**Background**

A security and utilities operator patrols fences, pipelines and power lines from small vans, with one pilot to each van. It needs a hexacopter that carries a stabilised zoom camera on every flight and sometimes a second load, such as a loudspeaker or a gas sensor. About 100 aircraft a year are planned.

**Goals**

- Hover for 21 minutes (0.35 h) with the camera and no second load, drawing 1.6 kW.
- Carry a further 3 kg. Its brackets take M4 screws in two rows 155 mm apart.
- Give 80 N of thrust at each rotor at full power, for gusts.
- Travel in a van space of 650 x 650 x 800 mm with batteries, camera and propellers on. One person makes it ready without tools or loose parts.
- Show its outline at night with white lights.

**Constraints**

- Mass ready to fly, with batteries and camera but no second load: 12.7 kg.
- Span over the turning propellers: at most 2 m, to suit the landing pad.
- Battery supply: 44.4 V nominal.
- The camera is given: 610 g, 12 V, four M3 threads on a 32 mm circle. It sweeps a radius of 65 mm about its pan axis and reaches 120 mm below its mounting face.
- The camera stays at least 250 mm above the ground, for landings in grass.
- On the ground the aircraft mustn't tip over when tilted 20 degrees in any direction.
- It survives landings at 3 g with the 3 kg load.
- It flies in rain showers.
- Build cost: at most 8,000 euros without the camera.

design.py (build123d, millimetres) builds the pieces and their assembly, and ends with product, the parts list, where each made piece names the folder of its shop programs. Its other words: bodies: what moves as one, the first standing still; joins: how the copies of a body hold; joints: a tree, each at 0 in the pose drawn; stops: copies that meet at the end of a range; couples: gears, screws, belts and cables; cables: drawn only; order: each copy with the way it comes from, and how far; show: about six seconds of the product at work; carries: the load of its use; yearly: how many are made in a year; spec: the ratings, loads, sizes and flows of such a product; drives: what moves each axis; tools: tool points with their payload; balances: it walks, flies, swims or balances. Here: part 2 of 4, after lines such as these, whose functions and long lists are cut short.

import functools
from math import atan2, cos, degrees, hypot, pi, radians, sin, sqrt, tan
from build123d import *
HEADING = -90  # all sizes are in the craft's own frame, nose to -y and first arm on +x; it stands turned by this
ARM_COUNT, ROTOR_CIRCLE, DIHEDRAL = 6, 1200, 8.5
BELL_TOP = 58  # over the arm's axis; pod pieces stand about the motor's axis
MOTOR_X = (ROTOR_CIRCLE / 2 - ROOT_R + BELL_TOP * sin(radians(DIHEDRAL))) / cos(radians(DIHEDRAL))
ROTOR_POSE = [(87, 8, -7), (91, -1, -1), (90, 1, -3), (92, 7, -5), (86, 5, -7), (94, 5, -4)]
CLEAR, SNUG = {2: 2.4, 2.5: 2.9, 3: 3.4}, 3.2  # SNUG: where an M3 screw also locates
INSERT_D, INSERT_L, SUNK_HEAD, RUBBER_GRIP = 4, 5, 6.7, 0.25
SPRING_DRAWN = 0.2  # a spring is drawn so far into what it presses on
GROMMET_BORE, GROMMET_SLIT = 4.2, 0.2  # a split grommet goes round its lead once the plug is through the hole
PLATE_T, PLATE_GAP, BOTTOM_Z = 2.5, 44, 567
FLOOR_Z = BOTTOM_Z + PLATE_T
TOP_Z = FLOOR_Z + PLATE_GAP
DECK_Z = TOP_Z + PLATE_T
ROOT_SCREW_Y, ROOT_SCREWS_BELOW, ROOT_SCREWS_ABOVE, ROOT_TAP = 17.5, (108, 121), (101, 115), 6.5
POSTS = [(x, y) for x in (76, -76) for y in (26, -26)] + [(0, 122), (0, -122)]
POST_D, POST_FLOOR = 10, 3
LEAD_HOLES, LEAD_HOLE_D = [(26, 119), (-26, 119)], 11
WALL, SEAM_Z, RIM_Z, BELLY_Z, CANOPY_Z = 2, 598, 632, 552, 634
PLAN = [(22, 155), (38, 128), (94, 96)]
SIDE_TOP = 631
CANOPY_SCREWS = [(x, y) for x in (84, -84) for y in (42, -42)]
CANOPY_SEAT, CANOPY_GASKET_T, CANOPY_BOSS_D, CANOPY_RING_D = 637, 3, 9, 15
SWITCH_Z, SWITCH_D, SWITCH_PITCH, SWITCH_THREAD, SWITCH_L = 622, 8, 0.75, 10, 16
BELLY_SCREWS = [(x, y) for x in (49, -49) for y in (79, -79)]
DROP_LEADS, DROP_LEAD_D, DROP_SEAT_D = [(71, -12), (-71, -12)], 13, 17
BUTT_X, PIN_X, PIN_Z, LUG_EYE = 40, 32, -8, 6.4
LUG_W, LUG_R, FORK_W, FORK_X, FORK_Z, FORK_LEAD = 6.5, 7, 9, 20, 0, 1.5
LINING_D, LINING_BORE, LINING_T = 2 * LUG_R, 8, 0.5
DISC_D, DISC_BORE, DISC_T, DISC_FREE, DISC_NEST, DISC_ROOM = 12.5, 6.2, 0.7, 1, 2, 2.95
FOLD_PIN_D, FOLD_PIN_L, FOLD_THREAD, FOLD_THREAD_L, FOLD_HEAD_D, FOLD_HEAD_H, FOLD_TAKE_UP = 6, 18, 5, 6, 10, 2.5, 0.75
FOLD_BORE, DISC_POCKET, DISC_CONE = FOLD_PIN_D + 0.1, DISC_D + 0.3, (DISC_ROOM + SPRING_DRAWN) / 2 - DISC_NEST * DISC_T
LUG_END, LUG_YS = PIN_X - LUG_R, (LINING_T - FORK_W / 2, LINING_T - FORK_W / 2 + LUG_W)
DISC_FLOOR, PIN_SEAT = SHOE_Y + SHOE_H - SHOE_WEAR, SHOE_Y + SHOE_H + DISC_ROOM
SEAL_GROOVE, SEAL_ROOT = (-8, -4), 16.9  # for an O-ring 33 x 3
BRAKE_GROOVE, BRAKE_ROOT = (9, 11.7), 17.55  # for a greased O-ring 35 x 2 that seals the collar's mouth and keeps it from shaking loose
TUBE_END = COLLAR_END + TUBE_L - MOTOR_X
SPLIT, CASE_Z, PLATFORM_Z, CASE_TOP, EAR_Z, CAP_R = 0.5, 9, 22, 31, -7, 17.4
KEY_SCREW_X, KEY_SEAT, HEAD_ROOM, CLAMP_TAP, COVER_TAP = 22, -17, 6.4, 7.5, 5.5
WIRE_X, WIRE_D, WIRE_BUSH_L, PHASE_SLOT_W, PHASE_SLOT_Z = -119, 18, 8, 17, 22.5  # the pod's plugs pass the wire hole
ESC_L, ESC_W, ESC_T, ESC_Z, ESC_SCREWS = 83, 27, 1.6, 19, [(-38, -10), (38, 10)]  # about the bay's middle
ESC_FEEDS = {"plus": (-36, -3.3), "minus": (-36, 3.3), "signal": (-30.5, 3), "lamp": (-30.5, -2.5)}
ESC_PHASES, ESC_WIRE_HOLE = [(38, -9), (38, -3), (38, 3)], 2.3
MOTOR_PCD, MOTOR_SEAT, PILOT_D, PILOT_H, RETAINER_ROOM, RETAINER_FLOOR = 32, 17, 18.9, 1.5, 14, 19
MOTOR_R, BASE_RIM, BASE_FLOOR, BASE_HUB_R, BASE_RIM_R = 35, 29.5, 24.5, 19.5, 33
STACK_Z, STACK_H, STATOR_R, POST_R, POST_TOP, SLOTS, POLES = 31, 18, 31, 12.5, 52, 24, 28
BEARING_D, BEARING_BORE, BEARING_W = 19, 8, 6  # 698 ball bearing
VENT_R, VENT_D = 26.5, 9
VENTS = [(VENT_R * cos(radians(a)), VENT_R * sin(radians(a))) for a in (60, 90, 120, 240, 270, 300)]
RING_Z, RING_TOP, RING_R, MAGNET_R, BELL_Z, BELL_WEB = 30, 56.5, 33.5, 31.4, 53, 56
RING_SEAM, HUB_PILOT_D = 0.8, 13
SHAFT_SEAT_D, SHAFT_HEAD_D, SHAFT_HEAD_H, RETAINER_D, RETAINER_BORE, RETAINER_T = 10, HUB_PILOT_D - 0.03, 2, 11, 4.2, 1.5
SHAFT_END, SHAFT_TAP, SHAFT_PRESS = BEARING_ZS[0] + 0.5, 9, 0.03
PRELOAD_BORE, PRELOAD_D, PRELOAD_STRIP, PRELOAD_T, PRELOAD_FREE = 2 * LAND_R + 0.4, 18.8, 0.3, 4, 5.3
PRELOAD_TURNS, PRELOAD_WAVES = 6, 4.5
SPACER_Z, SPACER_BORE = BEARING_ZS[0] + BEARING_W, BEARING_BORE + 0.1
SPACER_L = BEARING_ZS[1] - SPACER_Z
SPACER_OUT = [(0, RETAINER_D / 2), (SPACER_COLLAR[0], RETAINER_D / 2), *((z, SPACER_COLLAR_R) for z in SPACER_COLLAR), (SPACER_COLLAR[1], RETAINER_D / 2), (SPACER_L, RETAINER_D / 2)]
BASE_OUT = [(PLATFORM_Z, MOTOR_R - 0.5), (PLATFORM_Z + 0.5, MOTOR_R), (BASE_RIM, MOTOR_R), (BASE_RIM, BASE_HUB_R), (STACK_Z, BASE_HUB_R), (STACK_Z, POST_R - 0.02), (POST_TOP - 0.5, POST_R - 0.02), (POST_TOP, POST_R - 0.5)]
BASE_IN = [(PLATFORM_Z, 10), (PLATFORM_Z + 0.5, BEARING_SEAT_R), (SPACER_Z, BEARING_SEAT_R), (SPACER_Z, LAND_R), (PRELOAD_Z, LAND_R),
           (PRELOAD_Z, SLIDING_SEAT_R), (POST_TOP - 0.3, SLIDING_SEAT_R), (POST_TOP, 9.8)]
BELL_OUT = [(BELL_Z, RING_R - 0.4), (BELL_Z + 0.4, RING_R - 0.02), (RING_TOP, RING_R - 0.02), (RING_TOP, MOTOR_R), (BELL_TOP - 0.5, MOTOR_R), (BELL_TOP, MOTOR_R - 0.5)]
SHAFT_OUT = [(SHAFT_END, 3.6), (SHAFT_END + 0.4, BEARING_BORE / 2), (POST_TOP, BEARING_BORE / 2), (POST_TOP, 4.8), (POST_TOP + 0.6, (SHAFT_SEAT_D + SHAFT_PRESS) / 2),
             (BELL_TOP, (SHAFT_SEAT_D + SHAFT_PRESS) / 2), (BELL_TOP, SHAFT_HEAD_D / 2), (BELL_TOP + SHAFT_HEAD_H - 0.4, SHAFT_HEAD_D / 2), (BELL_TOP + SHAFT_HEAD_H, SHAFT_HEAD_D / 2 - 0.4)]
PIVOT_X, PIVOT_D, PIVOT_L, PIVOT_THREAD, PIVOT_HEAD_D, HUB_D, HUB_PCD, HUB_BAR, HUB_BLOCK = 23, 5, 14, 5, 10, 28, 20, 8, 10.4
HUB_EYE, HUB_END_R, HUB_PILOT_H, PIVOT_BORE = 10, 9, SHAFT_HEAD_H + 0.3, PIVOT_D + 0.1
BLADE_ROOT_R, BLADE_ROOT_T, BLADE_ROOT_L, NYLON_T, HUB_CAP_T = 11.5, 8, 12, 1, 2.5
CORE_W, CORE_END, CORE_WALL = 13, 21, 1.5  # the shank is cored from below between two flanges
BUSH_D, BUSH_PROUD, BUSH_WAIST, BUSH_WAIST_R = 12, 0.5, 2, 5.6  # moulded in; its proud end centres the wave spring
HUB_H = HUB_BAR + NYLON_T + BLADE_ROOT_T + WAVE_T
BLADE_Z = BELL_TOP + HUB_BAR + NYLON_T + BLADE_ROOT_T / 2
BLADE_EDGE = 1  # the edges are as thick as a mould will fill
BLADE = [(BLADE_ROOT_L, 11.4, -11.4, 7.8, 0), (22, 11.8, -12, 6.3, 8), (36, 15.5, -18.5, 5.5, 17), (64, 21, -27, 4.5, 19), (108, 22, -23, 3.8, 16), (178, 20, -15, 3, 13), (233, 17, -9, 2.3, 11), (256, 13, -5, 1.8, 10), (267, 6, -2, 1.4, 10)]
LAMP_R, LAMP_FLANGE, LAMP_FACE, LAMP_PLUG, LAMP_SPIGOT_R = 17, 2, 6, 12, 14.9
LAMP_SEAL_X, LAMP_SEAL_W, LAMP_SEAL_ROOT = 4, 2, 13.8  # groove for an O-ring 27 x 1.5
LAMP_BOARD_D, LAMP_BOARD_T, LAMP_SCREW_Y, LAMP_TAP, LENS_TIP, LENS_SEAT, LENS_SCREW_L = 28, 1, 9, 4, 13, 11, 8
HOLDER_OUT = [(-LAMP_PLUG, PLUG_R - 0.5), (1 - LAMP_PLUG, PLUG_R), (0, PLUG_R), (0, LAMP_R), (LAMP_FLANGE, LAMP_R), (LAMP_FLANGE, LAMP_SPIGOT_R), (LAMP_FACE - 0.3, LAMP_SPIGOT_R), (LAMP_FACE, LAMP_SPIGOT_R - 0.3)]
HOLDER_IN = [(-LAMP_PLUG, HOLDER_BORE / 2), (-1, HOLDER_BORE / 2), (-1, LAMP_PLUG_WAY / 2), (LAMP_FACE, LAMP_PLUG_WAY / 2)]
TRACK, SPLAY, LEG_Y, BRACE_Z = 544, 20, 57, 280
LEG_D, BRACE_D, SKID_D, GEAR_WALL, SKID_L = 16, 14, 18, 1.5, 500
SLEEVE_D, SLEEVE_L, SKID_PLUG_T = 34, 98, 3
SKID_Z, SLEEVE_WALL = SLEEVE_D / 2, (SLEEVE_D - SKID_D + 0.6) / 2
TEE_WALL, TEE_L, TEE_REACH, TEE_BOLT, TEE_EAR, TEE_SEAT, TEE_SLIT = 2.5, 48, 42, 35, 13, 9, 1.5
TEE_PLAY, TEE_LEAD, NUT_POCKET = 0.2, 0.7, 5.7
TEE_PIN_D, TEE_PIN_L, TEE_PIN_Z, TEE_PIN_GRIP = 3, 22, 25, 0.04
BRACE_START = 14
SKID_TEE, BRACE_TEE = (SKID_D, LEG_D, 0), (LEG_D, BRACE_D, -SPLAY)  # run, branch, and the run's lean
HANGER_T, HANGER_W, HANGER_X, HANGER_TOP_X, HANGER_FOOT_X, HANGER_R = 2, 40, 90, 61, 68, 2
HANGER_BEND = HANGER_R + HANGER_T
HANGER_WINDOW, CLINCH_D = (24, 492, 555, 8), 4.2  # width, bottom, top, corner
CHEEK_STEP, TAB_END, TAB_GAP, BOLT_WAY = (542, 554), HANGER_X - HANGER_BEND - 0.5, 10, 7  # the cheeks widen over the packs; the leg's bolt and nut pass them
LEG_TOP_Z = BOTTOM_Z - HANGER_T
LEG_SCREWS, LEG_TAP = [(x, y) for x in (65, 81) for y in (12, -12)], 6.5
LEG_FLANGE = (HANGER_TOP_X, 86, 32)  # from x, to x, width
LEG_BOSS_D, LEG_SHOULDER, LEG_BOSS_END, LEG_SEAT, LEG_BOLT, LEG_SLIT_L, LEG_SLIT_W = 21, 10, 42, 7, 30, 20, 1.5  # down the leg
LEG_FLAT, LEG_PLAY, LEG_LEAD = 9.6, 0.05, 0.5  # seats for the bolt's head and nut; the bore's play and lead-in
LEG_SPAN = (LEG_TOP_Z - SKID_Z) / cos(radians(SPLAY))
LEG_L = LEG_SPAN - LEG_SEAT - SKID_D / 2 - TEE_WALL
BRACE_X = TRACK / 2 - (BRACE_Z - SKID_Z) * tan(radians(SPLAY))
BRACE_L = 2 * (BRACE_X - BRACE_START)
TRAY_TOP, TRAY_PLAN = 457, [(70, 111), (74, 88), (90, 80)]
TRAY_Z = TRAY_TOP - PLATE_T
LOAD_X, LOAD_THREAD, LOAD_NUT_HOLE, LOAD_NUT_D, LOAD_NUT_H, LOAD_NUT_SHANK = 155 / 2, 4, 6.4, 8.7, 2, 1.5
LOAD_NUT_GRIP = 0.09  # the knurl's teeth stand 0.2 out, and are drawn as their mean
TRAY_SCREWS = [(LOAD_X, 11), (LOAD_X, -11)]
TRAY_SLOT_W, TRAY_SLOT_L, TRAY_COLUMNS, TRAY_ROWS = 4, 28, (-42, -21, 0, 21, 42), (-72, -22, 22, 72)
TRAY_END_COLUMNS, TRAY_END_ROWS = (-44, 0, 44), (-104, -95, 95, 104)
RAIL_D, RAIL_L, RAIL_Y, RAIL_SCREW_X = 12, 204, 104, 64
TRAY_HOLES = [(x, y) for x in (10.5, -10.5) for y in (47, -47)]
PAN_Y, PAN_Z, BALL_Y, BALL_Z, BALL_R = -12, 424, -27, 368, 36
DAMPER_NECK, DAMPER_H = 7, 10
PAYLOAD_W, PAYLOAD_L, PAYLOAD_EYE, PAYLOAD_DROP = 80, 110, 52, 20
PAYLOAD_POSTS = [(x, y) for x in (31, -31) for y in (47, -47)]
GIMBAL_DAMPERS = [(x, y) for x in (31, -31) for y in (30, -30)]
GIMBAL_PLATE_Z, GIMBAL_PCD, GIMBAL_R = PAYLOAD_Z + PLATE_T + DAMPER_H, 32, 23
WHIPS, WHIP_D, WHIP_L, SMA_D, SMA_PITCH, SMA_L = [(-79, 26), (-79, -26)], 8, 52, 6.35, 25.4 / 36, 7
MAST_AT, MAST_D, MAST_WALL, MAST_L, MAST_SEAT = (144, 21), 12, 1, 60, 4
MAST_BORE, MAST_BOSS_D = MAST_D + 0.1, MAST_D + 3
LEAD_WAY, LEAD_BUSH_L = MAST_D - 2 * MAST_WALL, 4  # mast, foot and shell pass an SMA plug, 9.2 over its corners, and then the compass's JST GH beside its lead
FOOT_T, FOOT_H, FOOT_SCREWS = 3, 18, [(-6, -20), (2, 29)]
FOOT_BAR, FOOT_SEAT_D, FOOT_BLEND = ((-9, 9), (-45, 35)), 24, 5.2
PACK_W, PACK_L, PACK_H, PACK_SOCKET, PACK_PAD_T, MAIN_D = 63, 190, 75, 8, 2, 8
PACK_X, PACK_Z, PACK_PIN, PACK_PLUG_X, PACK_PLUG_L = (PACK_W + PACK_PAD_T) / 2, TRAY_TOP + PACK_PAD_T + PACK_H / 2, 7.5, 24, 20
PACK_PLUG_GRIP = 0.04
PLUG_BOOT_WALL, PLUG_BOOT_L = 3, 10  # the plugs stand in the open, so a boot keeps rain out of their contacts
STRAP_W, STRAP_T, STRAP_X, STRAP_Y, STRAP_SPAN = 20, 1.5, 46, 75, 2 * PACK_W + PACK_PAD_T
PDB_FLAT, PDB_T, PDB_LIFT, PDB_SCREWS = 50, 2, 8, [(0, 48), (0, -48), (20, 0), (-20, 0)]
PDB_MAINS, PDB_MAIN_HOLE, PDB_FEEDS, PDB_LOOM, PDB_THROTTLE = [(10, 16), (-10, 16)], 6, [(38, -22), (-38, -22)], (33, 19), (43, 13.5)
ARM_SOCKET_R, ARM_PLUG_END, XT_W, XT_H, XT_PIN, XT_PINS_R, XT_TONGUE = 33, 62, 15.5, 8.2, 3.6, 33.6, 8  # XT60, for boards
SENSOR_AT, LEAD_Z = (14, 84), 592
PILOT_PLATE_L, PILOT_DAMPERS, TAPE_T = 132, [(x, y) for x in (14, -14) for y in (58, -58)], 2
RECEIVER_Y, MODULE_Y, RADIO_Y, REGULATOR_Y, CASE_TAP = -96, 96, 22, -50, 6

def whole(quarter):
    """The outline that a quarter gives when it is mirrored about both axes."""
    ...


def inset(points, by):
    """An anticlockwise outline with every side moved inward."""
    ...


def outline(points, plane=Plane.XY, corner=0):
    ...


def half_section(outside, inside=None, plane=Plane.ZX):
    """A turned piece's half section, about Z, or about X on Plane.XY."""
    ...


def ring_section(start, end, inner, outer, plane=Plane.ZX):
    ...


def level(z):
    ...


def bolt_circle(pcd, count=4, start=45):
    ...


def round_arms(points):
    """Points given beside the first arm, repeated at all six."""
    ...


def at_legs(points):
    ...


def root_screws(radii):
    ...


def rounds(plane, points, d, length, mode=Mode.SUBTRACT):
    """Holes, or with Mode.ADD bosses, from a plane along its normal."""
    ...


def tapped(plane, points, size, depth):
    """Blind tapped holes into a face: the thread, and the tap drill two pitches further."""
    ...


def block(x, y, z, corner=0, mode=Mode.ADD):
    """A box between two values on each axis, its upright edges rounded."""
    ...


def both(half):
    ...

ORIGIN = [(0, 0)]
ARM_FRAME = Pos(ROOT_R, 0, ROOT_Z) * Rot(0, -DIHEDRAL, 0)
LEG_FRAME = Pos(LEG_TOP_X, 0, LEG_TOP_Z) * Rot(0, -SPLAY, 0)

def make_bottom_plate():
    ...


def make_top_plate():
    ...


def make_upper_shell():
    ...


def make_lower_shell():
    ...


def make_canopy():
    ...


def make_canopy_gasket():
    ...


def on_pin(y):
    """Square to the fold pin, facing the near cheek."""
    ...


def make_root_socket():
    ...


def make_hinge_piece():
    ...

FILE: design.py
def make_controller_board():
    with BuildPart() as board:
        block(both(ESC_L / 2), both(ESC_W / 2), (0, ESC_T), 3)
        rounds(Plane.XY, ESC_SCREWS, 2.7, ESC_T)
        rounds(Plane.XY, [ESC_FEEDS["plus"], ESC_FEEDS["minus"], *ESC_PHASES], ESC_WIRE_HOLE, ESC_T)
    return board.part


# ================================================================ motor
def make_motor_base():
    with BuildPart() as base:
        revolve(half_section(BASE_OUT, BASE_IN), Axis.Z)
        revolve(ring_section(BASE_FLOOR, STACK_Z, BASE_HUB_R, BASE_RIM_R), Axis.Z, mode=Mode.SUBTRACT)
        block((-MOTOR_R - 1, -VENT_R), both(PHASE_SLOT_W / 2), (BASE_FLOOR, STACK_Z), mode=Mode.SUBTRACT)
        rounds(level(PLATFORM_Z), VENTS, VENT_D, 5)
        rounds(level(PLATFORM_Z), bolt_circle(MOTOR_PCD), 3, STACK_Z - PLATFORM_Z)
    return base.part


def make_stator():
    with BuildPart() as stator:
        with BuildSketch(level(STACK_Z)):
            Circle(STATOR_R)
            Circle(STATOR_R - 1.2, mode=Mode.SUBTRACT)
            with PolarLocations(STATOR_R, SLOTS, 180 / SLOTS):
                Rectangle(4, 1.8, mode=Mode.SUBTRACT)
            with PolarLocations(25, SLOTS):
                Rectangle(11, 2.6)
            Circle(20.5)
            Circle(POST_R, mode=Mode.SUBTRACT)
        extrude(amount=STACK_H)
        with BuildSketch(Plane.YZ.offset(21.2), mode=Mode.PRIVATE) as turn:
            with Locations((0, STACK_Z + STACK_H / 2)):
                SlotOverall(STACK_H + 6, 5.2, rotation=90)
        coil = extrude(turn.sketch, 8, mode=Mode.PRIVATE)
        with PolarLocations(0, SLOTS):
            add(coil)
    return stator.part


def make_magnet_ring():
    with BuildPart() as ring:
        revolve(half_section([(RING_Z, MOTOR_R), (RING_TOP - 2 * RING_SEAM, MOTOR_R), (RING_TOP, MOTOR_R - RING_SEAM)], [(RING_Z, RING_R), (RING_TOP, RING_R)]), Axis.Z)
        with BuildSketch(level(STACK_Z)):
            with PolarLocations(MAGNET_R, POLES):
                Rectangle(2.4, 5.8, align=(Align.MIN, Align.CENTER))
        extrude(amount=STACK_H)
    return ring.part


def make_bell():
    with BuildPart() as bell:
        revolve(half_section(BELL_OUT), Axis.Z)
        with BuildSketch(level(BELL_Z)) as pockets:  # six pockets leave spokes, and take the balancing putty
            Circle(RING_R - 2)
            Circle(HUB_D / 2, mode=Mode.SUBTRACT)
            for angle in (0, 60, 120):
                Rectangle(2 * MOTOR_R, 3, rotation=angle, mode=Mode.SUBTRACT)
            fillet(pockets.vertices(), 4.2)
        extrude(amount=BELL_WEB - BELL_Z, mode=Mode.SUBTRACT)
        rounds(level(BELL_Z), ORIGIN, SHAFT_SEAT_D, BELL_TOP - BELL_Z)
        rounds(level(BELL_Z), bolt_circle(HUB_PCD), 3, BELL_TOP - BELL_Z)
    return bell.part


def make_motor_shaft():
    with BuildPart() as shaft:
        revolve(half_section(SHAFT_OUT), Axis.Z)
        tapped(level(SHAFT_END).reverse(), ORIGIN, 4, SHAFT_TAP)
    return shaft.part


def make_bearing_spacer():
    with BuildPart() as spacer:
        revolve(half_section(SPACER_OUT, [(0, SPACER_BORE / 2), (SPACER_L, SPACER_BORE / 2)]), Axis.Z)
    return spacer.part


def make_retainer():
    with BuildPart() as retainer:
        revolve(ring_section(0, RETAINER_T, RETAINER_BORE / 2, RETAINER_D / 2), Axis.Z)
    return retainer.part


# ================================================================ propeller
def hub_outline():
    with BuildSketch() as sketch:
        SlotCenterToCenter(2 * PIVOT_X, 2 * HUB_END_R)
        Circle(HUB_D / 2)
        fillet([v for v in sketch.vertices() if abs(v.X) < PIVOT_X - 1], 4.5)
    return sketch.sketch


PIVOTS = [(PIVOT_X, 0), (-PIVOT_X, 0)]
PIVOT_SEAT = HUB_H + HUB_CAP_T - PIVOT_L


def make_propeller_hub():
    with BuildPart() as hub:
        extrude(hub_outline(), HUB_H)
        for x in ((HUB_BLOCK, 40), (-40, -HUB_BLOCK)):
            block(x, both(HUB_D), (HUB_BAR, HUB_H), mode=Mode.SUBTRACT)
        rounds(Plane.XY, ORIGIN, HUB_PILOT_D, HUB_PILOT_H)
        rounds(Plane.XY, ORIGIN, HUB_EYE, HUB_H)
        rounds(Plane.XY, bolt_circle(HUB_PCD), SNUG, HUB_H)
        rounds(Plane.XY, PIVOTS, 4, HUB_BAR)
        rounds(level(PIVOT_SEAT), PIVOTS, PIVOT_BORE, HUB_BAR)
    return hub.part


def make_hub_cap():
    with BuildPart() as cap:
        extrude(hub_outline(), HUB_CAP_T)
        rounds(Plane.XY, ORIGIN, HUB_EYE, HUB_CAP_T)
        rounds(Plane.XY, bolt_circle(HUB_PCD), SNUG, HUB_CAP_T)
        rounds(Plane.XY, PIVOTS, PIVOT_BORE, HUB_CAP_T)
    return cap.part


def blade_rows(count=22):
    """Rows on smooth curves through BLADE, closer together at root and tip."""
    rates = [[(v - u) / (b[0] - a[0]) for u, v in zip(a, b)] for a, b in zip(BLADE, BLADE[1:])]
    slopes = [rates[0], *([2 * p * q / (p + q) if p * q > 0 else 0 for p, q in zip(a, b)] for a, b in zip(rates, rates[1:])), rates[-1]]
    for i in range(count):
        f = i / (count - 1)
        x = BLADE[0][0] + (BLADE[-1][0] - BLADE[0][0]) * (f - 0.1 * sin(2 * pi * f))
        k = max(n for n in range(len(rates)) if BLADE[n][0] <= x)
        h = BLADE[k + 1][0] - BLADE[k][0]
        t = (x - BLADE[k][0]) / h
        yield [(1 + 2 * t) * (1 - t) ** 2 * a + t * (1 - t) ** 2 * h * p + t * t * (3 - 2 * t) * b + t * t * (t - 1) * h * q for a, b, p, q in zip(BLADE[k], BLADE[k + 1], slopes[k], slopes[k + 1])]


def aerofoil(x, lead, trail, thick, angle, hand):
    """The upper and the lower curve of a blade's section, each from the leading to the trailing edge."""
    foil, curves = min((x - BLADE_ROOT_L) / 30, 1), []
    edge = thick + foil * (BLADE_EDGE - thick)
    for side in (1, -1):
        points = []
        for k in range(11):
            s = (1 - cos(pi * k / 10)) / 2
            y = lead + (trail - lead) * s
            rise = side * (edge / 2 * (4 * s * (1 - s)) ** 0.1 + (thick - edge) * sqrt(s * (1 - s)) * (1 + foil * (0.35 - 0.9 * s))) + foil * 0.08 * (lead - trail) * s * (1 - s)
            points.append(Vector(x, hand * y, y * tan(radians(angle)) + rise))
        curves.append(Edge.make_spline(points, parameters=list(range(11))))
    return curves


def make_blade_bush():
    low, high = -BLADE_ROOT_T / 2, BLADE_ROOT_T / 2 + BUSH_PROUD
    with BuildPart() as bush:
        revolve(half_section([(low, BUSH_D / 2), (high, BUSH_D / 2)], [(low, PIVOT_BORE / 2), (high - 0.3, PIVOT_BORE / 2), (high, PIVOT_BORE / 2 + 0.3)]), Axis.Z)
        revolve(ring_section(*both(BUSH_WAIST / 2), BUSH_WAIST_R, BUSH_D), Axis.Z, mode=Mode.SUBTRACT)
    return bush.part


def blade_root():
    with BuildPart() as root:
        with BuildSketch():
            Circle(BLADE_ROOT_R)
            Rectangle(BLADE_ROOT_L + 1, 2 * BLADE_ROOT_R, align=(Align.MIN, Align.CENTER))
            split(bisect_by=Plane.YZ.offset(0.3 - BLADE_ROOT_R))  # a flat for the gate
        extrude(amount=BLADE_ROOT_T / 2, both=True, taper=1)
        split(bisect_by=Plane.YZ.offset(BLADE_ROOT_L), keep=Keep.BOTTOM)
    return root.part


def blade_core():
    with BuildPart() as core:
        with BuildSketch() as pocket:
            Rectangle(CORE_END, CORE_W, align=(Align.MIN, Align.CENTER))
            Circle(BUSH_D / 2 + CORE_WALL, mode=Mode.SUBTRACT)
            fillet(pocket.vertices().group_by(Axis.X)[-1], 4)
            fillet(pocket.vertices().group_by(Axis.X)[0], 0.6)
        extrude(amount=-BLADE_ROOT_T / 2 - 1, taper=-1.5)
    return core.part


def blade(hand):
    root, core, bush = blade_root(), blade_core(), make_blade_bush()
    with BuildPart() as piece:
        loft([Face(Wire(aerofoil(*row, hand))) for row in blade_rows()])
        add(root)
        add(core, mode=Mode.SUBTRACT)
        add(bush, mode=Mode.SUBTRACT)
        rounds(level(-BLADE_ROOT_T), ORIGIN, 2 * BUSH_WAIST_R, 2 * BLADE_ROOT_T)
    return piece.part


def make_blade_ccw():
    return blade(1)


def make_blade_cw():
    return blade(-1)


# ================================================================ tip lamp; its pieces stand along Z
LAMP_SCREWS = [(0, LAMP_SCREW_Y), (0, -LAMP_SCREW_Y)]


def make_lamp_holder():
    with BuildPart() as holder:
        revolve(half_section(HOLDER_OUT, HOLDER_IN), Axis.Z)
        revolve(ring_section(LAMP_SEAL_X - LAMP_SEAL_W / 2, LAMP_SEAL_X + LAMP_SEAL_W / 2, LAMP_SEAL_ROOT, LAMP_R), Axis.Z, mode=Mode.SUBTRACT)
        tapped(level(LAMP_FACE), LAMP_SCREWS, 2, LAMP_TAP)
        rounds(Plane.YZ, [(0, KEY_SCREW_X - TUBE_END)], 3, LAMP_R)
    return holder.part


def make_lamp_board():
    with BuildPart() as board:
        rounds(Plane.XY, ORIGIN, LAMP_BOARD_D, LAMP_BOARD_T, Mode.ADD)
        rounds(Plane.XY, LAMP_SCREWS, 2.2, LAMP_BOARD_T)
    return board.part


def make_lens():
    bore = LAMP_SPIGOT_R + 0.15
    outside = [(LAMP_FLANGE, LAMP_R), (9.5, LAMP_R - 0.2), (LENS_TIP, 14), (LENS_TIP, 6.5), (LENS_TIP - 0.6, 5.5), (LENS_TIP, 2), (LENS_TIP, 0)]
    inside = [(LAMP_FLANGE, bore), (8.7, bore - 0.1), (LENS_SEAT, 13.2), (LENS_SEAT, 0)]
    with BuildPart() as lens:
        revolve(half_section(outside, inside), Axis.Z)
        with BuildSketch(level(LAMP_FACE + LAMP_BOARD_T)):
            with Locations(*LAMP_SCREWS):
                Circle(2.5)
        extrude(amount=4.5, taper=-8)
        with Locations((0, 0, LENS_TIP + 1.1)):  # a ring of facets spreads the light
            with PolarLocations(14.4, 12, 15):
                Cone(1, 2.6, 4.4, mode=Mode.SUBTRACT)
        rounds(level(LAMP_FACE), LAMP_SCREWS, CLEAR[2], 10)
        rounds(level(LENS_SEAT), LAMP_SCREWS, 4.2, 3)
    return lens.part


# ================================================================ landing gear
def leg_socket_top():
    """The hanger's underside, in the leg socket's own coordinates."""
    return Plane(LEG_FRAME.inverse() * Pos(0, 0, LEG_TOP_Z))


def make_leg_socket():
    x0, x1, width = LEG_FLANGE
    with BuildPart() as socket:
        extrude(outline([(x0, -width / 2), (x1, -width / 2), (x1, width / 2), (x0, width / 2)], leg_socket_top(), 3), -20)
        split(bisect_by=level(-LEG_SHOULDER), keep=Keep.TOP)
        rounds(level(-LEG_SHOULDER), ORIGIN, LEG_BOSS_D, LEG_SHOULDER - LEG_BOSS_END, Mode.ADD)
        with Locations(level(-LEG_BOSS_END).reverse()):
            CounterSinkHole((LEG_D + LEG_PLAY) / 2, (LEG_D + LEG_PLAY) / 2 + LEG_LEAD, LEG_BOSS_END - LEG_SEAT, 90)
        block(both(LEG_BOSS_D), both(LEG_SLIT_W / 2), (-LEG_BOSS_END, LEG_SLIT_L - LEG_BOSS_END), mode=Mode.SUBTRACT)
        for y in ((LEG_FLAT, LEG_BOSS_D), (-LEG_BOSS_D, -LEG_FLAT)):
            block(both(LEG_BOSS_D), y, (-LEG_BOSS_END, LEG_SLIT_L - LEG_BOSS_END), mode=Mode.SUBTRACT)
        rounds(Plane.XZ.offset(-LEG_BOSS_D), [(0, -LEG_BOLT)], SNUG, 2 * LEG_BOSS_D)
        tapped(leg_socket_top(), LEG_SCREWS, 3, LEG_TAP)
    return socket.part


def tube(d, wall, length):
    with BuildPart() as piece:
        revolve(ring_section(-length / 2, length / 2, d / 2 - wall, d / 2), Axis.Z)
    return piece.part


LEG_HOLE_Z = LEG_L / 2 - (LEG_BOLT - LEG_SEAT)
LEG_BRACE_PIN = LEG_L / 2 + LEG_SEAT - (LEG_TOP_Z - BRACE_Z) / cos(radians(SPLAY))
LEG_SKID_PIN = LEG_L / 2 + LEG_SEAT - LEG_SPAN + TEE_PIN_Z
BRACE_PINS, SKID_PINS = both(BRACE_X - TEE_PIN_Z), both(LEG_Y)


def make_leg():
    stock = tube(LEG_D, GEAR_WALL, LEG_L)
    with BuildPart() as leg:
        add(stock)
        rounds(Plane.XZ.offset(-LEG_D), [(0, LEG_HOLE_Z)], SNUG, 2 * LEG_D)
        rounds(Plane.XZ.offset(-LEG_D), [(0, LEG_BRACE_PIN)], TEE_PIN_D, 2 * LEG_D)
        rounds(Plane.YZ.offset(-LEG_D), [(0, LEG_SKID_PIN)], TEE_PIN_D, 2 * LEG_D)
    return leg.part


def pinned_tube(d, length, pins):
    stock = tube(d, GEAR_WALL, length)
    with BuildPart() as piece:
        add(stock)
        rounds(Plane.XZ.offset(-d), [(0, z) for z in pins], TEE_PIN_D, 2 * d)
    return piece.part


def make_brace():
    return pinned_tube(BRACE_D, BRACE_L, BRACE_PINS)


def make_skid():
    return pinned_tube(SKID_D, SKID_L, SKID_PINS)


def make_skid_sleeve():
    return tube(SLEEVE_D, SLEEVE_WALL, SLEEVE_L)


def make_mast():
    return tube(MAST_D, MAST_WALL, MAST_L)


def make_tray_rail():
    stock = tube(RAIL_D, GEAR_WALL, RAIL_L)
    with BuildPart() as rail:
        add(stock)
        rounds(Plane.YZ.offset(-RAIL_D), [(0, z) for z in both(RAIL_SCREW_X)], SNUG, 2 * RAIL_D)
    return rail.part


TEE_PINS = [(0, 0), (0, TEE_PIN_Z)]


def tee_bolts(run_d, branch_d, lean):
    """One pair at the branch's mouth, and one close over the run."""
    over = (run_d / 2 + TEE_WALL + 4) / cos(radians(lean))
    return [(x, z) for x in both(branch_d / 2 + 3.5) for z in (TEE_BOLT, over - x * tan(radians(lean)))]


def tee(run_d, branch_d, lean, seat):
    """A slit tee: its branch stands along Z, and its run leans from X. Four bolts across the slit close both bores; either side's pockets hold the nuts."""
    run, bolts = Plane.YZ.rotated((0, lean, 0)), tee_bolts(run_d, branch_d, lean)
    with BuildPart() as piece:
        rounds(run.offset(-TEE_L / 2), ORIGIN, run_d + 2 * TEE_WALL, TEE_L, Mode.ADD)
        chamfer(piece.edges().filter_by(GeomType.CIRCLE), 1)
        rounds(Plane.XY, ORIGIN, branch_d + 2 * TEE_WALL - 0.4, TEE_REACH, Mode.ADD)
        with BuildSketch(Plane.XZ):
            with Locations((0, TEE_BOLT)):
                SlotCenterToCenter(branch_d + 7, 9)
            with Locations(*bolts[1::2]):
                Circle(4.5)
        extrude(amount=TEE_EAR / 2, both=True)
        with BuildSketch(Plane.XZ):  # webs
            Polygon((-18, 0), (18, 0), (branch_d / 2 + 2, 27), (-branch_d / 2 - 2, 27), align=None)
        extrude(amount=2.5, both=True)
        rounds(Plane.XZ.offset(-TEE_PIN_L / 2), TEE_PINS, 7, TEE_PIN_L, Mode.ADD)
        for mouth, d, depth in ((run.offset(TEE_L / 2), run_d, TEE_L), (run.offset(-TEE_L / 2).reverse(), run_d, TEE_L), (level(TEE_REACH), branch_d, TEE_REACH - seat)):
            with Locations(mouth):
                CounterSinkHole((d + TEE_PLAY) / 2, (d + TEE_PLAY) / 2 + TEE_LEAD, depth, 90)
        with BuildSketch(Plane(ORIGIN[0], x_dir=run.z_dir, z_dir=(0, -1, 0))):
            Rectangle(2 * TEE_L, 2 * TEE_REACH, align=(Align.CENTER, Align.MIN))
        extrude(amount=TEE_SLIT / 2, both=True, mode=Mode.SUBTRACT)
        rounds(Plane.XZ.offset(-TEE_EAR), bolts, CLEAR[3], 2 * TEE_EAR)
        rounds(Plane.XZ.offset(-TEE_PIN_L), TEE_PINS, TEE_PIN_D + TEE_PLAY, 2 * TEE_PIN_L)
        for side in (1, -1):
            with BuildSketch(Plane.XZ.offset(side * TEE_SEAT / 2)):
                with Locations(*bolts):
                    RegularPolygon(NUT_POCKET / 2, 6, major_radius=False)
            extrude(amount=side * TEE_EAR, mode=Mode.SUBTRACT)
    return piece.part


def make_skid_tee():
    return tee(*SKID_TEE, SKID_D / 2 + TEE_WALL)


def make_brace_tee():
    return tee(*BRACE_TEE, BRACE_START)


# ================================================================ tray
LEG_BOLT_X, _, LEG_BOLT_Z = (LEG_FRAME * Pos(0, 0, -LEG_BOLT)).position
CHEEK_ZS = (TRAY_TOP + HANGER_BEND, BOTTOM_Z - HANGER_BEND)  # between the tabs' bends


def hanger_tab(x, z, way):
    """A tab and its bend, seen along X, on the +y cheek. Its outer face lies at z, and the cheek runs up (1) or down (-1) from it."""
    side, t = HANGER_W / 2, HANGER_T
    with BuildSketch(Plane.YZ.offset(x)) as tab:
        with Locations((side - HANGER_BEND, z + way * HANGER_BEND)):
            Circle(HANGER_BEND)
            Circle(HANGER_R, mode=Mode.SUBTRACT)
        with Locations((side - HANGER_BEND / 2, z + way * HANGER_BEND / 2)):
            Rectangle(HANGER_BEND, HANGER_BEND, mode=Mode.INTERSECT)
        with Locations((TAB_GAP / 2, z + way * t / 2)):
            Rectangle(side - HANGER_BEND - TAB_GAP / 2, t, align=(Align.MIN, Align.CENTER))
    return tab.sketch

def make_hanger():
    width, low, high, corner = HANGER_WINDOW
    side, inner = HANGER_W / 2, HANGER_W / 2 - HANGER_T
    with BuildPart() as hanger:
        with BuildSketch(level(CHEEK_ZS[0])) as channel:
            Polygon((HANGER_TOP_X, 0), (HANGER_X, 0), (HANGER_X, side), (HANGER_TOP_X, side), align=None)
            fillet(channel.vertices().group_by(Axis.X)[-1].sort_by(Axis.Y)[-1], HANGER_BEND)
            Polygon((HANGER_TOP_X, 0), (HANGER_X - HANGER_T, 0), (HANGER_X - HANGER_T, inner), (HANGER_TOP_X, inner), align=None, mode=Mode.SUBTRACT)
            fillet(channel.vertices().group_by(Axis.Y)[-2].sort_by(Axis.X)[-1], HANGER_R)
        extrude(amount=CHEEK_ZS[1] - CHEEK_ZS[0])
        with BuildSketch(Plane.XZ):  # room for the packs
            Polygon((HANGER_TOP_X, TRAY_TOP), (HANGER_FOOT_X, TRAY_TOP), (HANGER_FOOT_X, CHEEK_STEP[0]), (HANGER_TOP_X, CHEEK_STEP[1]), align=None)
        extrude(amount=-side, mode=Mode.SUBTRACT)
        for x, z, way in ((HANGER_TOP_X, BOTTOM_Z, -1), (HANGER_FOOT_X, TRAY_TOP, 1)):
            extrude(hanger_tab(x, z, way), TAB_END - x)
        mirror(about=Plane.XZ)
        with BuildSketch(Plane.YZ.offset(HANGER_X)):
            with Locations((0, (low + high) / 2)):
                RectangleRounded(width, high - low, corner)
        extrude(amount=-HANGER_T, mode=Mode.SUBTRACT)
        rounds(Plane.XZ.offset(-side), [(LEG_BOLT_X, LEG_BOLT_Z)], BOLT_WAY, HANGER_W)
        rounds(level(LEG_TOP_Z), LEG_SCREWS, CLEAR[3], HANGER_T)
        rounds(level(TRAY_TOP), TRAY_SCREWS, CLINCH_D, HANGER_T)
    return hanger.part


TRAY_POSTS = [(x, y + PAN_Y) for x, y in PAYLOAD_POSTS]


def make_tray():
    with BuildPart() as tray:
        extrude(outline(whole(TRAY_PLAN), corner=5), PLATE_T)
        with BuildSketch():
            with Locations(*[(x, y) for x in TRAY_COLUMNS for y in TRAY_ROWS]):
                SlotOverall(TRAY_SLOT_L, TRAY_SLOT_W, rotation=90)
            with Locations(*[(x, y) for x in TRAY_END_COLUMNS for y in TRAY_END_ROWS]):
                SlotOverall(TRAY_SLOT_L, TRAY_SLOT_W)
            with GridLocations(STRAP_SPAN + TRAY_SLOT_W, 2 * STRAP_Y, 2, 2):
                SlotCenterToCenter(STRAP_W, TRAY_SLOT_W, rotation=90)
        extrude(amount=PLATE_T, mode=Mode.SUBTRACT)
        rounds(Plane.XY, at_legs(TRAY_SCREWS) + [(x, RAIL_Y) for x in both(RAIL_SCREW_X)] + TRAY_HOLES, CLEAR[3], PLATE_T)
        with Locations(level(PLATE_T)), Locations(*TRAY_POSTS):  # the heads lie flush under the packs
            CounterSinkHole(CLEAR[3] / 2, SUNK_HEAD / 2, counter_sink_angle=90)
        rounds(Plane.XY, at_legs([(LOAD_X, 0)]), LOAD_NUT_HOLE, PLATE_T)
        rounds(Plane.XY, DROP_LEADS[:1], DROP_LEAD_D, PLATE_T)
        rounds(Plane.XY, WHIPS, SMA_D + 0.15, PLATE_T)
    return tray.part


def make_payload_plate():
    with BuildPart() as plate:
        block(both(PAYLOAD_W / 2), both(PAYLOAD_L / 2), (0, PLATE_T), 8)
        rounds(Plane.XY, ORIGIN, PAYLOAD_EYE, PLATE_T)
        rounds(Plane.XY, GIMBAL_DAMPERS, DAMPER_NECK, PLATE_T)
        rounds(Plane.XY, PAYLOAD_POSTS, CLEAR[3], PLATE_T)
    return plate.part


def make_gimbal_plate():
    with BuildPart() as plate:
        with BuildSketch() as cross:
            Circle(25)
            for x, y in GIMBAL_DAMPERS[:2]:
                SlotCenterToCenter(2 * hypot(x, y), 16, rotation=degrees(atan2(y, x)))
            fillet([v for v in cross.vertices() if hypot(v.X, v.Y) < 26], 5)
        extrude(amount=PLATE_T)
        rounds(Plane.XY, GIMBAL_DAMPERS, DAMPER_NECK, PLATE_T)
        rounds(Plane.XY, bolt_circle(GIMBAL_PCD), CLEAR[3], PLATE_T)
        rounds(Plane.XY, ORIGIN, 14, PLATE_T)
    return plate.part


def make_mast_foot():
    (x0, x1), (y0, y1) = FOOT_BAR
    with BuildPart() as foot:
        with BuildSketch() as flange:
            add(outline([(x0, y0), (x1, y0), (x1, y1), (x0, y1)], corner=4))
            with Locations(FOOT_SCREWS[0]):
                Circle(FOOT_SEAT_D / 2)
            fillet([v for v in flange.vertices() if abs(v.X - x0) < 0.01 and abs(v.Y - FOOT_SCREWS[0][1]) < FOOT_SEAT_D / 2], FOOT_BLEND)
        extrude(amount=FOOT_T)
        rounds(Plane.XY, ORIGIN, MAST_BOSS_D, FOOT_H, Mode.ADD)
        rounds(level(MAST_SEAT), ORIGIN, MAST_BORE, FOOT_H)
        rounds(Plane.XY, ORIGIN, LEAD_WAY, MAST_SEAT)
        rounds(Plane.XY, FOOT_SCREWS, CLEAR[3], FOOT_T)
    return foot.part


def pdb_outline():
    return bolt_circle(2 * PDB_FLAT / cos(radians(30)), 6, 30)


def make_distribution_board():
    with BuildPart() as board:
        extrude(outline(pdb_outline()), PDB_T)
        rounds(Plane.XY, PDB_SCREWS, SNUG, PDB_T)
        rounds(Plane.XY, PDB_MAINS, PDB_MAIN_HOLE, PDB_T)
        rounds(Plane.XY, round_arms([(XT_PINS_R, y) for y in both(XT_PIN)]), 2.7, PDB_T)
    return board.part


def make_pack_pad():
    with BuildPart() as pad:
        block(both(PACK_W / 2 - 3), both(PACK_L / 2 - 3), (0, PACK_PAD_T), 3)
    return pad.part


def make_plug_boot():
    """Cut from rubber sheet: it grips a pack's plug. It is set a little forward, so the pack pushes it back as the plug goes in, and it stays pressed on
    the pack's face. Silicone fills the plug's back round the leads."""
    with BuildPart() as boot:
        with BuildSketch(Plane.XZ):
            for grow, mode in ((PLUG_BOOT_WALL, Mode.ADD), (-RUBBER_GRIP, Mode.SUBTRACT)):
                RectangleRounded(15 + 2 * grow, 30 + 2 * grow, 5 + grow, mode=mode)
        extrude(amount=-PLUG_BOOT_L)
    return boot.part


# ================================================================ bought units
def make_gimbal_base():
    height = GIMBAL_PLATE_Z - PAN_Z
    with BuildPart() as base:
        revolve(half_section([(0, GIMBAL_R - 2), (2, GIMBAL_R), (height, GIMBAL_R)]), Axis.Z)
        rounds(Plane.XY, ORIGIN, 12.1, 10)
        rounds(level(height), bolt_circle(GIMBAL_PCD), 3, -7)
        block((GIMBAL_R - 3, GIMBAL_R), both(5), (height - 8, height - 2), mode=Mode.SUBTRACT)  # its socket
    return base.part


def make_gimbal_arm():
    """Pan rotor, arm and roll stator, about the ball's centre."""
    top, pan = PAN_Z - BALL_Z - 0.5, PAN_Y - BALL_Y
    with BuildPart() as arm:
        with BuildSketch(Plane.YZ) as elbow:
            Polygon((pan, top), (pan, top - 9), (62, top - 9), (62, 0), (74, 0), (74, top), align=None)
            fillet([v for v in elbow.vertices() if v.X > 70 and v.Y > 1], 18)
            fillet([v for v in elbow.vertices() if abs(v.X - 62) < 0.1 and v.Y > 1], 8)
        extrude(amount=12, both=True)
        rounds(level(top), [(0, pan)], 44, -9.5, Mode.ADD)
        rounds(level(top), [(0, pan)], 12, 10, Mode.ADD)
        revolve(half_section([(57.5, 22), (74, 22), (77, 19)], plane=Plane.YX), Axis.Y)
        rounds(Plane.XZ.offset(-57.5), ORIGIN, 12.1, -10)
    return arm.part


def make_gimbal_yoke():
    with BuildPart() as yoke:
        with BuildSketch() as fork:
            Polygon((-42, 0), (-32, 0), (-32, 39), (32, 39), (32, 0), (42, 0), (42, 48), (-42, 48), align=None)
            fillet(fork.vertices().group_by(Axis.Y)[-1], 22)
            fillet([v for v in fork.vertices() if abs(v.Y - 39) < 0.1], 13)
        extrude(amount=10, both=True)
        rounds(Plane.XZ.offset(-44), ORIGIN, 40, -13, Mode.ADD)
        rounds(Plane.XZ.offset(-57), ORIGIN, 12, -10, Mode.ADD)
        for s in (1, -1):
            revolve(half_section([(s * 31, 19), (s * 41, 19), (s * 44, 16), (s * 44, 12), (s * 43, 11)], plane=Plane.XY), Axis.X)
            rounds(Plane.YZ.offset(s * 31), ORIGIN, 10.1, s * 8)
    return yoke.part


def make_camera_ball():
    with BuildPart() as ball:
        Sphere(BALL_R, rotation=(0, 90, 0))
        block(both(30.5), (-30, BALL_R + 1), both(BALL_R + 1), mode=Mode.INTERSECT)
        revolve(half_section([(-33, 17), (-32, 18), (-28, 18)], plane=Plane.YX), Axis.Y)
        revolve(half_section([(-33, 15), (-30.5, 12)], plane=Plane.YX), Axis.Y, mode=Mode.SUBTRACT)
        rounds(Plane.YZ.offset(-38.5), ORIGIN, 10, 77, Mode.ADD)
    return ball.part


def make_antenna():
    """From the mast's top."""
    with BuildPart() as puck:
        revolve(half_section([(2, 29), (14, 29)]), Axis.Z)
        fillet(puck.edges().filter_by(GeomType.CIRCLE), 5)
        revolve(half_section([(13, 21), (15.5, 21), (16.5, 19)]), Axis.Z)
        revolve(ring_section(13, 17, 21, 22), Axis.Z, mode=Mode.SUBTRACT)
        revolve(half_section([(-8, MAST_BOSS_D / 2), (-1, MAST_BOSS_D / 2), (2.5, 16)]), Axis.Z)
        rounds(Plane.XY, ORIGIN, MAST_BORE, -8)
    return puck.part


def make_battery_pack():
    with BuildPart() as pack:
        with BuildSketch(Plane.XZ):
            RectangleRounded(PACK_W, PACK_H, 3)
        extrude(amount=PACK_L / 2, both=True)
        block((PACK_PLUG_X - PACK_X - 6, PACK_PLUG_X - PACK_X + 6), (PACK_L / 2 - PACK_SOCKET, PACK_L / 2), both(13), mode=Mode.SUBTRACT)
    return pack.part


def make_pack_plug():
    with BuildPart() as plug:
        with BuildSketch(Plane.XZ):
            RectangleRounded(15, 30, 5)
        extrude(amount=-PACK_PLUG_L)
        block(both(6 + PACK_PLUG_GRIP / 2), (-PACK_SOCKET, 0), both(13))
        rounds(Plane.XZ.offset(PACK_SOCKET), [(0, z) for z in both(PACK_PIN)], MAIN_D, -PACK_SOCKET - PACK_PLUG_L)
    return plug.part


def strap(span, crossed=()):
    """A loop round packs and tray, across X. It lies on them, and rises over the straps that it crosses."""
    low, high, half = TRAY_Z, PACK_Z + PACK_H / 2, span / 2
    rises = [(x + dx, rise) for x in crossed for dx, rise in ((-STRAP_W / 2 - 4, 0), (-STRAP_W / 2, STRAP_T), (STRAP_W / 2, STRAP_T), (STRAP_W / 2 + 4, 0))]
    side = [(-half, 0), *rises, (half, 0)]
    inside = [(x, low - rise) for x, rise in side] + [(x, high + rise) for x, rise in reversed(side)]
    with BuildPart() as loop:
        with BuildSketch(Plane.XZ) as section:
            Polygon(*inset(inside, -STRAP_T), align=None)
            fillet([v for v in section.vertices() if abs(v.X) > half], STRAP_T)
            Polygon(*inside, align=None, mode=Mode.SUBTRACT)
        extrude(amount=STRAP_W / 2, both=True)
    return loop.part


def make_pack_strap():
    return strap(STRAP_SPAN, both(STRAP_X))


def make_long_strap():
    return strap(PACK_L)


def make_arm_socket():
    with BuildPart() as socket:
        block((ARM_SOCKET_R, PDB_FLAT - XT_TONGUE), both(XT_W / 2), (0, XT_H))
        block((PDB_FLAT - XT_TONGUE, PDB_FLAT), both(XT_W / 2 - 1), (1, XT_H - 1))
    return socket.part


def make_arm_plug():
    with BuildPart() as plug:
        block((PDB_FLAT - XT_TONGUE, ARM_PLUG_END), both(XT_W / 2), (0, XT_H))
        block((PDB_FLAT - XT_TONGUE, PDB_FLAT), both(XT_W / 2 - 1), (1, XT_H - 1), mode=Mode.SUBTRACT)
    return plug.part


def make_autopilot():
    with BuildPart() as pilot:
        block(both(44.3 / 2), both(94.5 / 2), (0, 17.3), 3)
        block(both(38.4 / 2), both(38.4 / 2), (17.3, 31), 2)
        for y in (-40, -33, -26, 26, 33, 40):  # ports
            for x in both(10):
                block((x - 7, x + 7), (y - 2, y + 2), (14, 18), mode=Mode.SUBTRACT)
    return pilot.part


def module(width, length, height, screws=()):
    """A finned electronics case, with tapped holes or else on a pad of foam tape."""
    foot = 0 if screws else TAPE_T
    with BuildPart() as case:
        block(both(width / 2), both(length / 2), (foot, foot + height), 3)
        if screws:
            rounds(Plane.XY, screws, 3, CASE_TAP)
        else:
            block(both(width / 2 - 6), both(length / 2 - 6), (0, foot))
        for k in range(-2, 3):
            block(both(width / 2 - 4), (k * length / 7 - 1, k * length / 7 + 1), (foot + height - 1, foot + height), mode=Mode.SUBTRACT)
    return case.part


def make_link_antenna():
    """A whip on its SMA bulkhead socket, which points up through the tray."""
    with BuildPart() as whip:
        revolve(half_section([(-WHIP_L, 2), (2 - WHIP_L, WHIP_D / 2 - 0.5), (-12, WHIP_D / 2), (-12, 4.8), (0, 4.8), (0, SMA_D / 2), (SMA_L, SMA_D / 2)]), Axis.Z)
    return whip.part


def make_current_sensor():
    with BuildPart() as sensor:
        block(both(11), both(6), (0, 34), 2)
        rounds(Plane.XZ.offset(-6), [(0, LEAD_Z - FLOOR_Z)], 12, 12)
    return sensor.part


def make_arming_button():
    with BuildPart() as switch:
        revolve(half_section([(-SWITCH_L, 2.5), (-SWITCH_THREAD, 2.5), (-SWITCH_THREAD, SWITCH_D / 2), (0, SWITCH_D / 2), (0, 5.5), (1, 5.5), (1.5, 5), (1.5, 3), (3, 3)]), Axis.Z)
    return switch.part


# ================================================================ standard parts
def turned(outside, inside=None):
    with BuildPart() as piece:
        revolve(half_section(outside, inside), Axis.Z)
    return piece.part


def washer(bore, d, t):
    return turned([(0, d / 2), (t, d / 2)], [(0, bore / 2), (t, bore / 2)])


def keyed_screw(shape, key, depth):
    with BuildPart() as piece:
        revolve(half_section(shape), Axis.Z)
        with BuildSketch(level(shape[-1][0])):
            RegularPolygon(key / 2, 6, major_radius=False)
        extrude(amount=-depth, mode=Mode.SUBTRACT)
    return piece.part


def button_screw(d, length):
    head, high, key = {2.5: (4.7, 1.4, 1.5), 3: (5.7, 1.65, 2), 4: (7.6, 2.2, 2.5)}[d]
    return keyed_screw([(-length, d / 2), (0, d / 2), (0, head / 2), (0.3 * high, head / 2), (high, 0.7 * key)], key, 0.6 * high)


def cap_screw(d, length):
    head, key = {2: (3.8, 1.5), 3: (5.5, 2.5)}[d]
    return keyed_screw([(-length, d / 2), (0, d / 2), (0, head / 2), (d, head / 2)], key, 0.55 * d)


def sunk_screw(length):
    return keyed_screw([(-length, 1.5), (1.5 - SUNK_HEAD / 2, 1.5), (0, SUNK_HEAD / 2)], 2, 1.3)


def make_shoulder_screw():
    end, r = -PIVOT_L - PIVOT_THREAD, PIVOT_HEAD_D / 2
    return keyed_screw([(end, 2), (-PIVOT_L, 2), (-PIVOT_L, PIVOT_D / 2), (0, PIVOT_D / 2), (0, r), (2, r), (3, r - 1)], 3, 2)


def make_fold_pin():
    r, head = FOLD_PIN_D / 2, FOLD_HEAD_D / 2
    return keyed_screw([(-FOLD_PIN_L - FOLD_THREAD_L, FOLD_THREAD / 2), (-FOLD_PIN_L, FOLD_THREAD / 2), (-FOLD_PIN_L, r), (0, r), (0, head), (FOLD_HEAD_H - 1.2, head), (FOLD_HEAD_H, head - 1.2)], 3, 2)


def make_load_nut():
    """Its body stands on z = 0 and bears the load; its knurled shank bites into the hole below."""
    shank = (LOAD_NUT_HOLE + LOAD_NUT_GRIP) / 2
    return turned([(-LOAD_NUT_SHANK, shank), (0, shank), (0, LOAD_NUT_D / 2), (LOAD_NUT_H, LOAD_NUT_D / 2)], [(z, LOAD_THREAD / 2) for z in (-LOAD_NUT_SHANK, LOAD_NUT_H)])


def pin(d, length):
    return turned([(-length / 2, d / 2 - 0.4), (0.6 - length / 2, d / 2), (length / 2 - 0.6, d / 2), (length / 2, d / 2 - 0.4)], [(z, d / 2 - 0.6) for z in both(length / 2)])


def make_disc_spring():
    """Its rim stands on z = 0."""
    return turned([(0, DISC_D / 2), (DISC_T, DISC_D / 2)], [(DISC_CONE, DISC_BORE / 2), (DISC_CONE + DISC_T, DISC_BORE / 2)])


def hexagon(length, across=5.5, bore=3):
    with BuildPart() as piece:
        with BuildSketch():
            RegularPolygon(across / 2, 6, major_radius=False)
            Circle(bore / 2, mode=Mode.SUBTRACT)
        extrude(amount=length)
    return piece.part


def o_ring(root, cord):
    with BuildPart() as ring:
        Torus(root + cord / 2, cord / 2)
    return ring.part


def make_damper():
    """From the lower plate's upper face; a flange snaps through each plate."""
    r, top = DAMPER_NECK / 2, DAMPER_H + PLATE_T
    outside = [(-PLATE_T - 1.5, 4), (-PLATE_T, 5), (-PLATE_T, r), (0, r), (0, 5), (3, 6.5), (DAMPER_H - 3, 6.5), (DAMPER_H, 5), (DAMPER_H, r), (top, r), (top, 5), (top + 1.5, 4)]
    return turned(outside, [(-PLATE_T - 1.5, 2), (0, 2), (3, 4.5), (DAMPER_H - 3, 4.5), (DAMPER_H, 2), (top + 1.5, 2)])


def make_lead_grommet():
    r = LEAD_HOLE_D / 2
    return turned([(-1.5, r + 1.5), (0, r + 1.5), (0, r), (PLATE_T, r), (PLATE_T, r + 1.5), (PLATE_T + 1.5, r + 1.5)], [(-1.5, 4.3), (PLATE_T + 1.5, 4.3)])


def split_grommet(outside):
    with BuildPart() as grommet:
        revolve(half_section(outside, [(z, GROMMET_BORE / 2) for z, _ in (outside[0], outside[-1])]), Axis.Z)
        block((0, DROP_SEAT_D), both(GROMMET_SLIT / 2), (outside[0][0], outside[-1][0]), mode=Mode.SUBTRACT)
    return grommet.part


def make_drop_grommet():
    r = DROP_LEAD_D / 2
    return split_grommet([(-1.5, r + 1.5), (0, r + 1.5), (0, r), (PLATE_T, r), (PLATE_T, r + 1.5), (PLATE_T + 1.5, r + 1.5)])


def make_lead_bush():
    return split_grommet([(z, (LEAD_WAY + RUBBER_GRIP) / 2) for z in (0, LEAD_BUSH_L)])


def make_preload_spring():
    """A flat wire wound crest to crest; its waves run out over half a turn at each end."""
    room, gap, steps = PRELOAD_T + SPRING_DRAWN - PRELOAD_STRIP, 0.03, round(4 * PRELOAD_WAVES)
    pitch, rows = (room - PRELOAD_STRIP) / PRELOAD_TURNS, []
    for k in range((PRELOAD_TURNS + 1) * steps + 1):
        turns = k / steps
        trough, crest = max(0, (turns - 1) * pitch + PRELOAD_STRIP + gap), min(turns * pitch, room)
        rise = min(trough, room) + max(crest - trough, 0) * (1 - cos(2 * pi * PRELOAD_WAVES * turns)) / 2 - SPRING_DRAWN
        rows.append(ring_section(rise, rise + PRELOAD_STRIP, PRELOAD_BORE / 2, PRELOAD_D / 2).rotate(Axis.Z, 360 * turns))
    with BuildPart() as spring:
        loft(rows)
    return spring.part


def wave_spring(bore, d, strip, fitted):
    """Three waves, from the face that it presses on."""
    rows = []
    for angle in range(0, 121, 15):
        rise = (fitted + SPRING_DRAWN - strip) * (1 - cos(radians(3 * angle))) / 2 - SPRING_DRAWN
        rows.append(ring_section(rise, rise + strip, bore / 2, d / 2).rotate(Axis.Z, angle))
    with BuildPart() as spring:
        wave = loft(rows, mode=Mode.PRIVATE)
        with PolarLocations(0, 3):
            add(wave)
    return spring.part


def make_skid_plug():
    r = SKID_D / 2 - GEAR_WALL + RUBBER_GRIP
    return turned([(-12, r - 1), (-10, r), (0, r), (0, SKID_D / 2), (SKID_PLUG_T, SKID_D / 2)])


def make_rail_cap():
    r = RAIL_D / 2 - RUBBER_GRIP
    return turned([(-12, 9), (1, 9), (3, 7)], [(-12, r), (0, r), (0, 0), (3, 0)])


def make_bearing_outer_ring():
    return turned([(0, BEARING_D / 2), (BEARING_W, BEARING_D / 2)], [(0, 8.2), (0.3, 8.2), (0.3, 5.8), (BEARING_W - 0.3, 5.8), (BEARING_W - 0.3, 8.2), (BEARING_W, 8.2)])


# ================================================================ places
CRAFT, FLIP = Rot(0, 0, HEADING), Rot(180, 0, 0)
ALONG_X, ALONG_Y = Rot(0, 90, 0), Rot(-90, 0, 0)  # Z turned to +X, to +Y
SPOKES = [Rot(0, 0, 360 * k / ARM_COUNT) for k in range(ARM_COUNT)]
ARMS = [spoke * ARM_FRAME for spoke in SPOKES]
PODS = [arm * Pos(MOTOR_X, 0, 0) for arm in ARMS]
ROTORS = [pod * Rot(0, 0, pose[0]) for pod, pose in zip(PODS, ROTOR_POSE)]
BLADES = [[rotor * Rot(0, 0, 180 * j) * Pos(PIVOT_X, 0, BLADE_Z) * Rot(0, 0, pose[1 + j]) for j in (0, 1)] for rotor, pose in zip(ROTORS, ROTOR_POSE)]
LAMPS = [pod * Pos(TUBE_END, 0, 0) * ALONG_X for pod in PODS]
SIDES = [Rot(0, 0, 0), Rot(0, 0, 180)]
CORNERS = [Pos(0, y, 0) * side for side in SIDES for y in both(LEG_Y)]
LEGS = [corner * LEG_FRAME for corner in CORNERS]
SKID_TEES = [leg * Pos(0, 0, -LEG_SPAN) * Rot(0, 0, 90) for leg in LEGS]
BRACE_TEES = [corner * Pos(BRACE_X, 0, BRACE_Z) * Rot(0, -90, 0) for corner in CORNERS]
OUTWARD = [ALONG_Y * turn for turn in (FLIP, Location(), Location(), FLIP)]  # at each corner, Z away from the other leg of that side
LEG_BOLTS = [leg * Pos(0, 0, -LEG_BOLT) * out for leg, out in zip(LEGS, OUTWARD)]
TEES = [(place, SKID_TEE, ALONG_Y * FLIP) for place in SKID_TEES] + [(place, BRACE_TEE, out) for place, out in zip(BRACE_TEES, OUTWARD)]
TEE_BOLTS = [place * Pos(x, 0, z) * out for place, sizes, out in TEES for x, z in tee_bolts(*sizes)]
TEE_PIN_PLACES = [place * Pos(x, 0, z) * out for place, _, out in TEES for x, z in TEE_PINS]
SKIDS = [side * Pos(TRACK / 2, 0, SKID_Z) * ALONG_Y * Rot(0, 0, 90 - SPLAY) for side in SIDES]
SKID_ENDS = [skid * turn * Pos(0, 0, SKID_L / 2) for skid in SKIDS for turn in (Location(), FLIP)]
RAIL = Pos(0, RAIL_Y, TRAY_Z - RAIL_D / 2) * ALONG_X
BALL = Pos(0, BALL_Y, BALL_Z)
MAST, SWITCH = Pos(*MAST_AT, SIDE_TOP), Pos(0, PLAN[0][1], SWITCH_Z) * ALONG_Y
PACKS = [Pos(PACK_X, 0, PACK_Z), Pos(-PACK_X, 0, PACK_Z) * Rot(0, 180, 0)]
FOLD_PINS = [arm * Pos(PIN_X, PIN_SEAT, PIN_Z) * ALONG_Y for arm in ARMS]
DISC_RIMS = -DISC_NEST * DISC_T - DISC_CONE  # the two nests meet at their rims, so far under the pin's head
DISCS = [*(Pos(0, 0, DISC_RIMS + n * DISC_T) for n in reversed(range(DISC_NEST))), *(Pos(0, 0, DISC_RIMS - n * DISC_T) * FLIP for n in range(DISC_NEST))]
PAYLOAD = Pos(0, PAN_Y, 0)


def spots(points, z, frames=(Location(),), turn=Location()):
    return [frame * Pos(x, y, z) * turn for frame in frames for x, y in points]


if __name__ == "__main__":
    def copies(piece, places):
        return [CRAFT * place * piece for place in places]

    assembly = Compound(children=[
        CRAFT * Pos(0, 0, BOTTOM_Z) * make_bottom_plate(),  # Bottom plate-1
        CRAFT * Pos(0, 0, TOP_Z) * make_top_plate(),  # Top plate-1
        *copies(make_root_socket(), ARMS),  # Root socket
        *copies(button_screw(3, 8), spots(root_screws(ROOT_SCREWS_BELOW), BOTTOM_Z, SPOKES, FLIP) + spots(root_screws(ROOT_SCREWS_ABOVE), DECK_Z, SPOKES)),  # Root screw
        *copies(o_ring(SEAL_ROOT, 3), [arm * Pos(sum(SEAL_GROOVE) / 2, 0, 0) * ALONG_X for arm in ARMS]),  # Root seal
        *copies(o_ring(BRAKE_ROOT, 2), [arm * Pos(sum(BRAKE_GROOVE) / 2, 0, 0) * ALONG_X for arm in ARMS]),  # Collar ring
        *copies(hexagon(PLATE_GAP), spots(POSTS, FLOOR_Z)),  # Frame post
        CRAFT * make_lower_shell(),  # Lower shell-1
        CRAFT * make_upper_shell(),  # Upper shell-1
        *copies(button_screw(3, 12), spots(POSTS, BOTTOM_Z - POST_FLOOR, turn=FLIP) + spots(POSTS, DECK_Z + POST_FLOOR)),  # Shell screw
        *copies(turned([(-INSERT_L, INSERT_D / 2), (0, INSERT_D / 2)], [(-INSERT_L, 1.5), (0, 1.5)]), spots(CANOPY_SCREWS, CANOPY_Z) + spots(FOOT_SCREWS, 0, [MAST]) + spots(BELLY_SCREWS, BELLY_Z, turn=FLIP)),  # Insert
        CRAFT * Pos(0, 0, RIM_Z) * make_canopy_gasket(),  # Canopy gasket-1
        CRAFT * make_canopy(),  # Canopy-1
        *copies(button_screw(3, 8), spots(CANOPY_SCREWS, CANOPY_SEAT)),  # Canopy screw
        CRAFT * MAST * make_mast_foot(),  # Mast foot-1
        *copies(button_screw(3, 8), spots(FOOT_SCREWS, FOOT_T, [MAST])),  # Foot screw
        CRAFT * MAST * Pos(0, 0, MAST_SEAT + MAST_L / 2) * make_mast(),  # Mast-1
        CRAFT * MAST * Pos(0, 0, MAST_SEAT + MAST_L) * make_antenna(),  # Antenna-1

        *copies(make_fold_pin(), FOLD_PINS),  # Fold pin
        *copies(make_disc_spring(), [place * disc for place in FOLD_PINS for disc in DISCS]),  # Fold spring
        *copies(make_hinge_piece(), ARMS),  # Hinge piece
        *copies(washer(LINING_BORE, LINING_D, LINING_T), [arm * on_pin(y).location for arm in ARMS for y in (-FORK_W / 2, LUG_YS[1])]),  # Fold washer
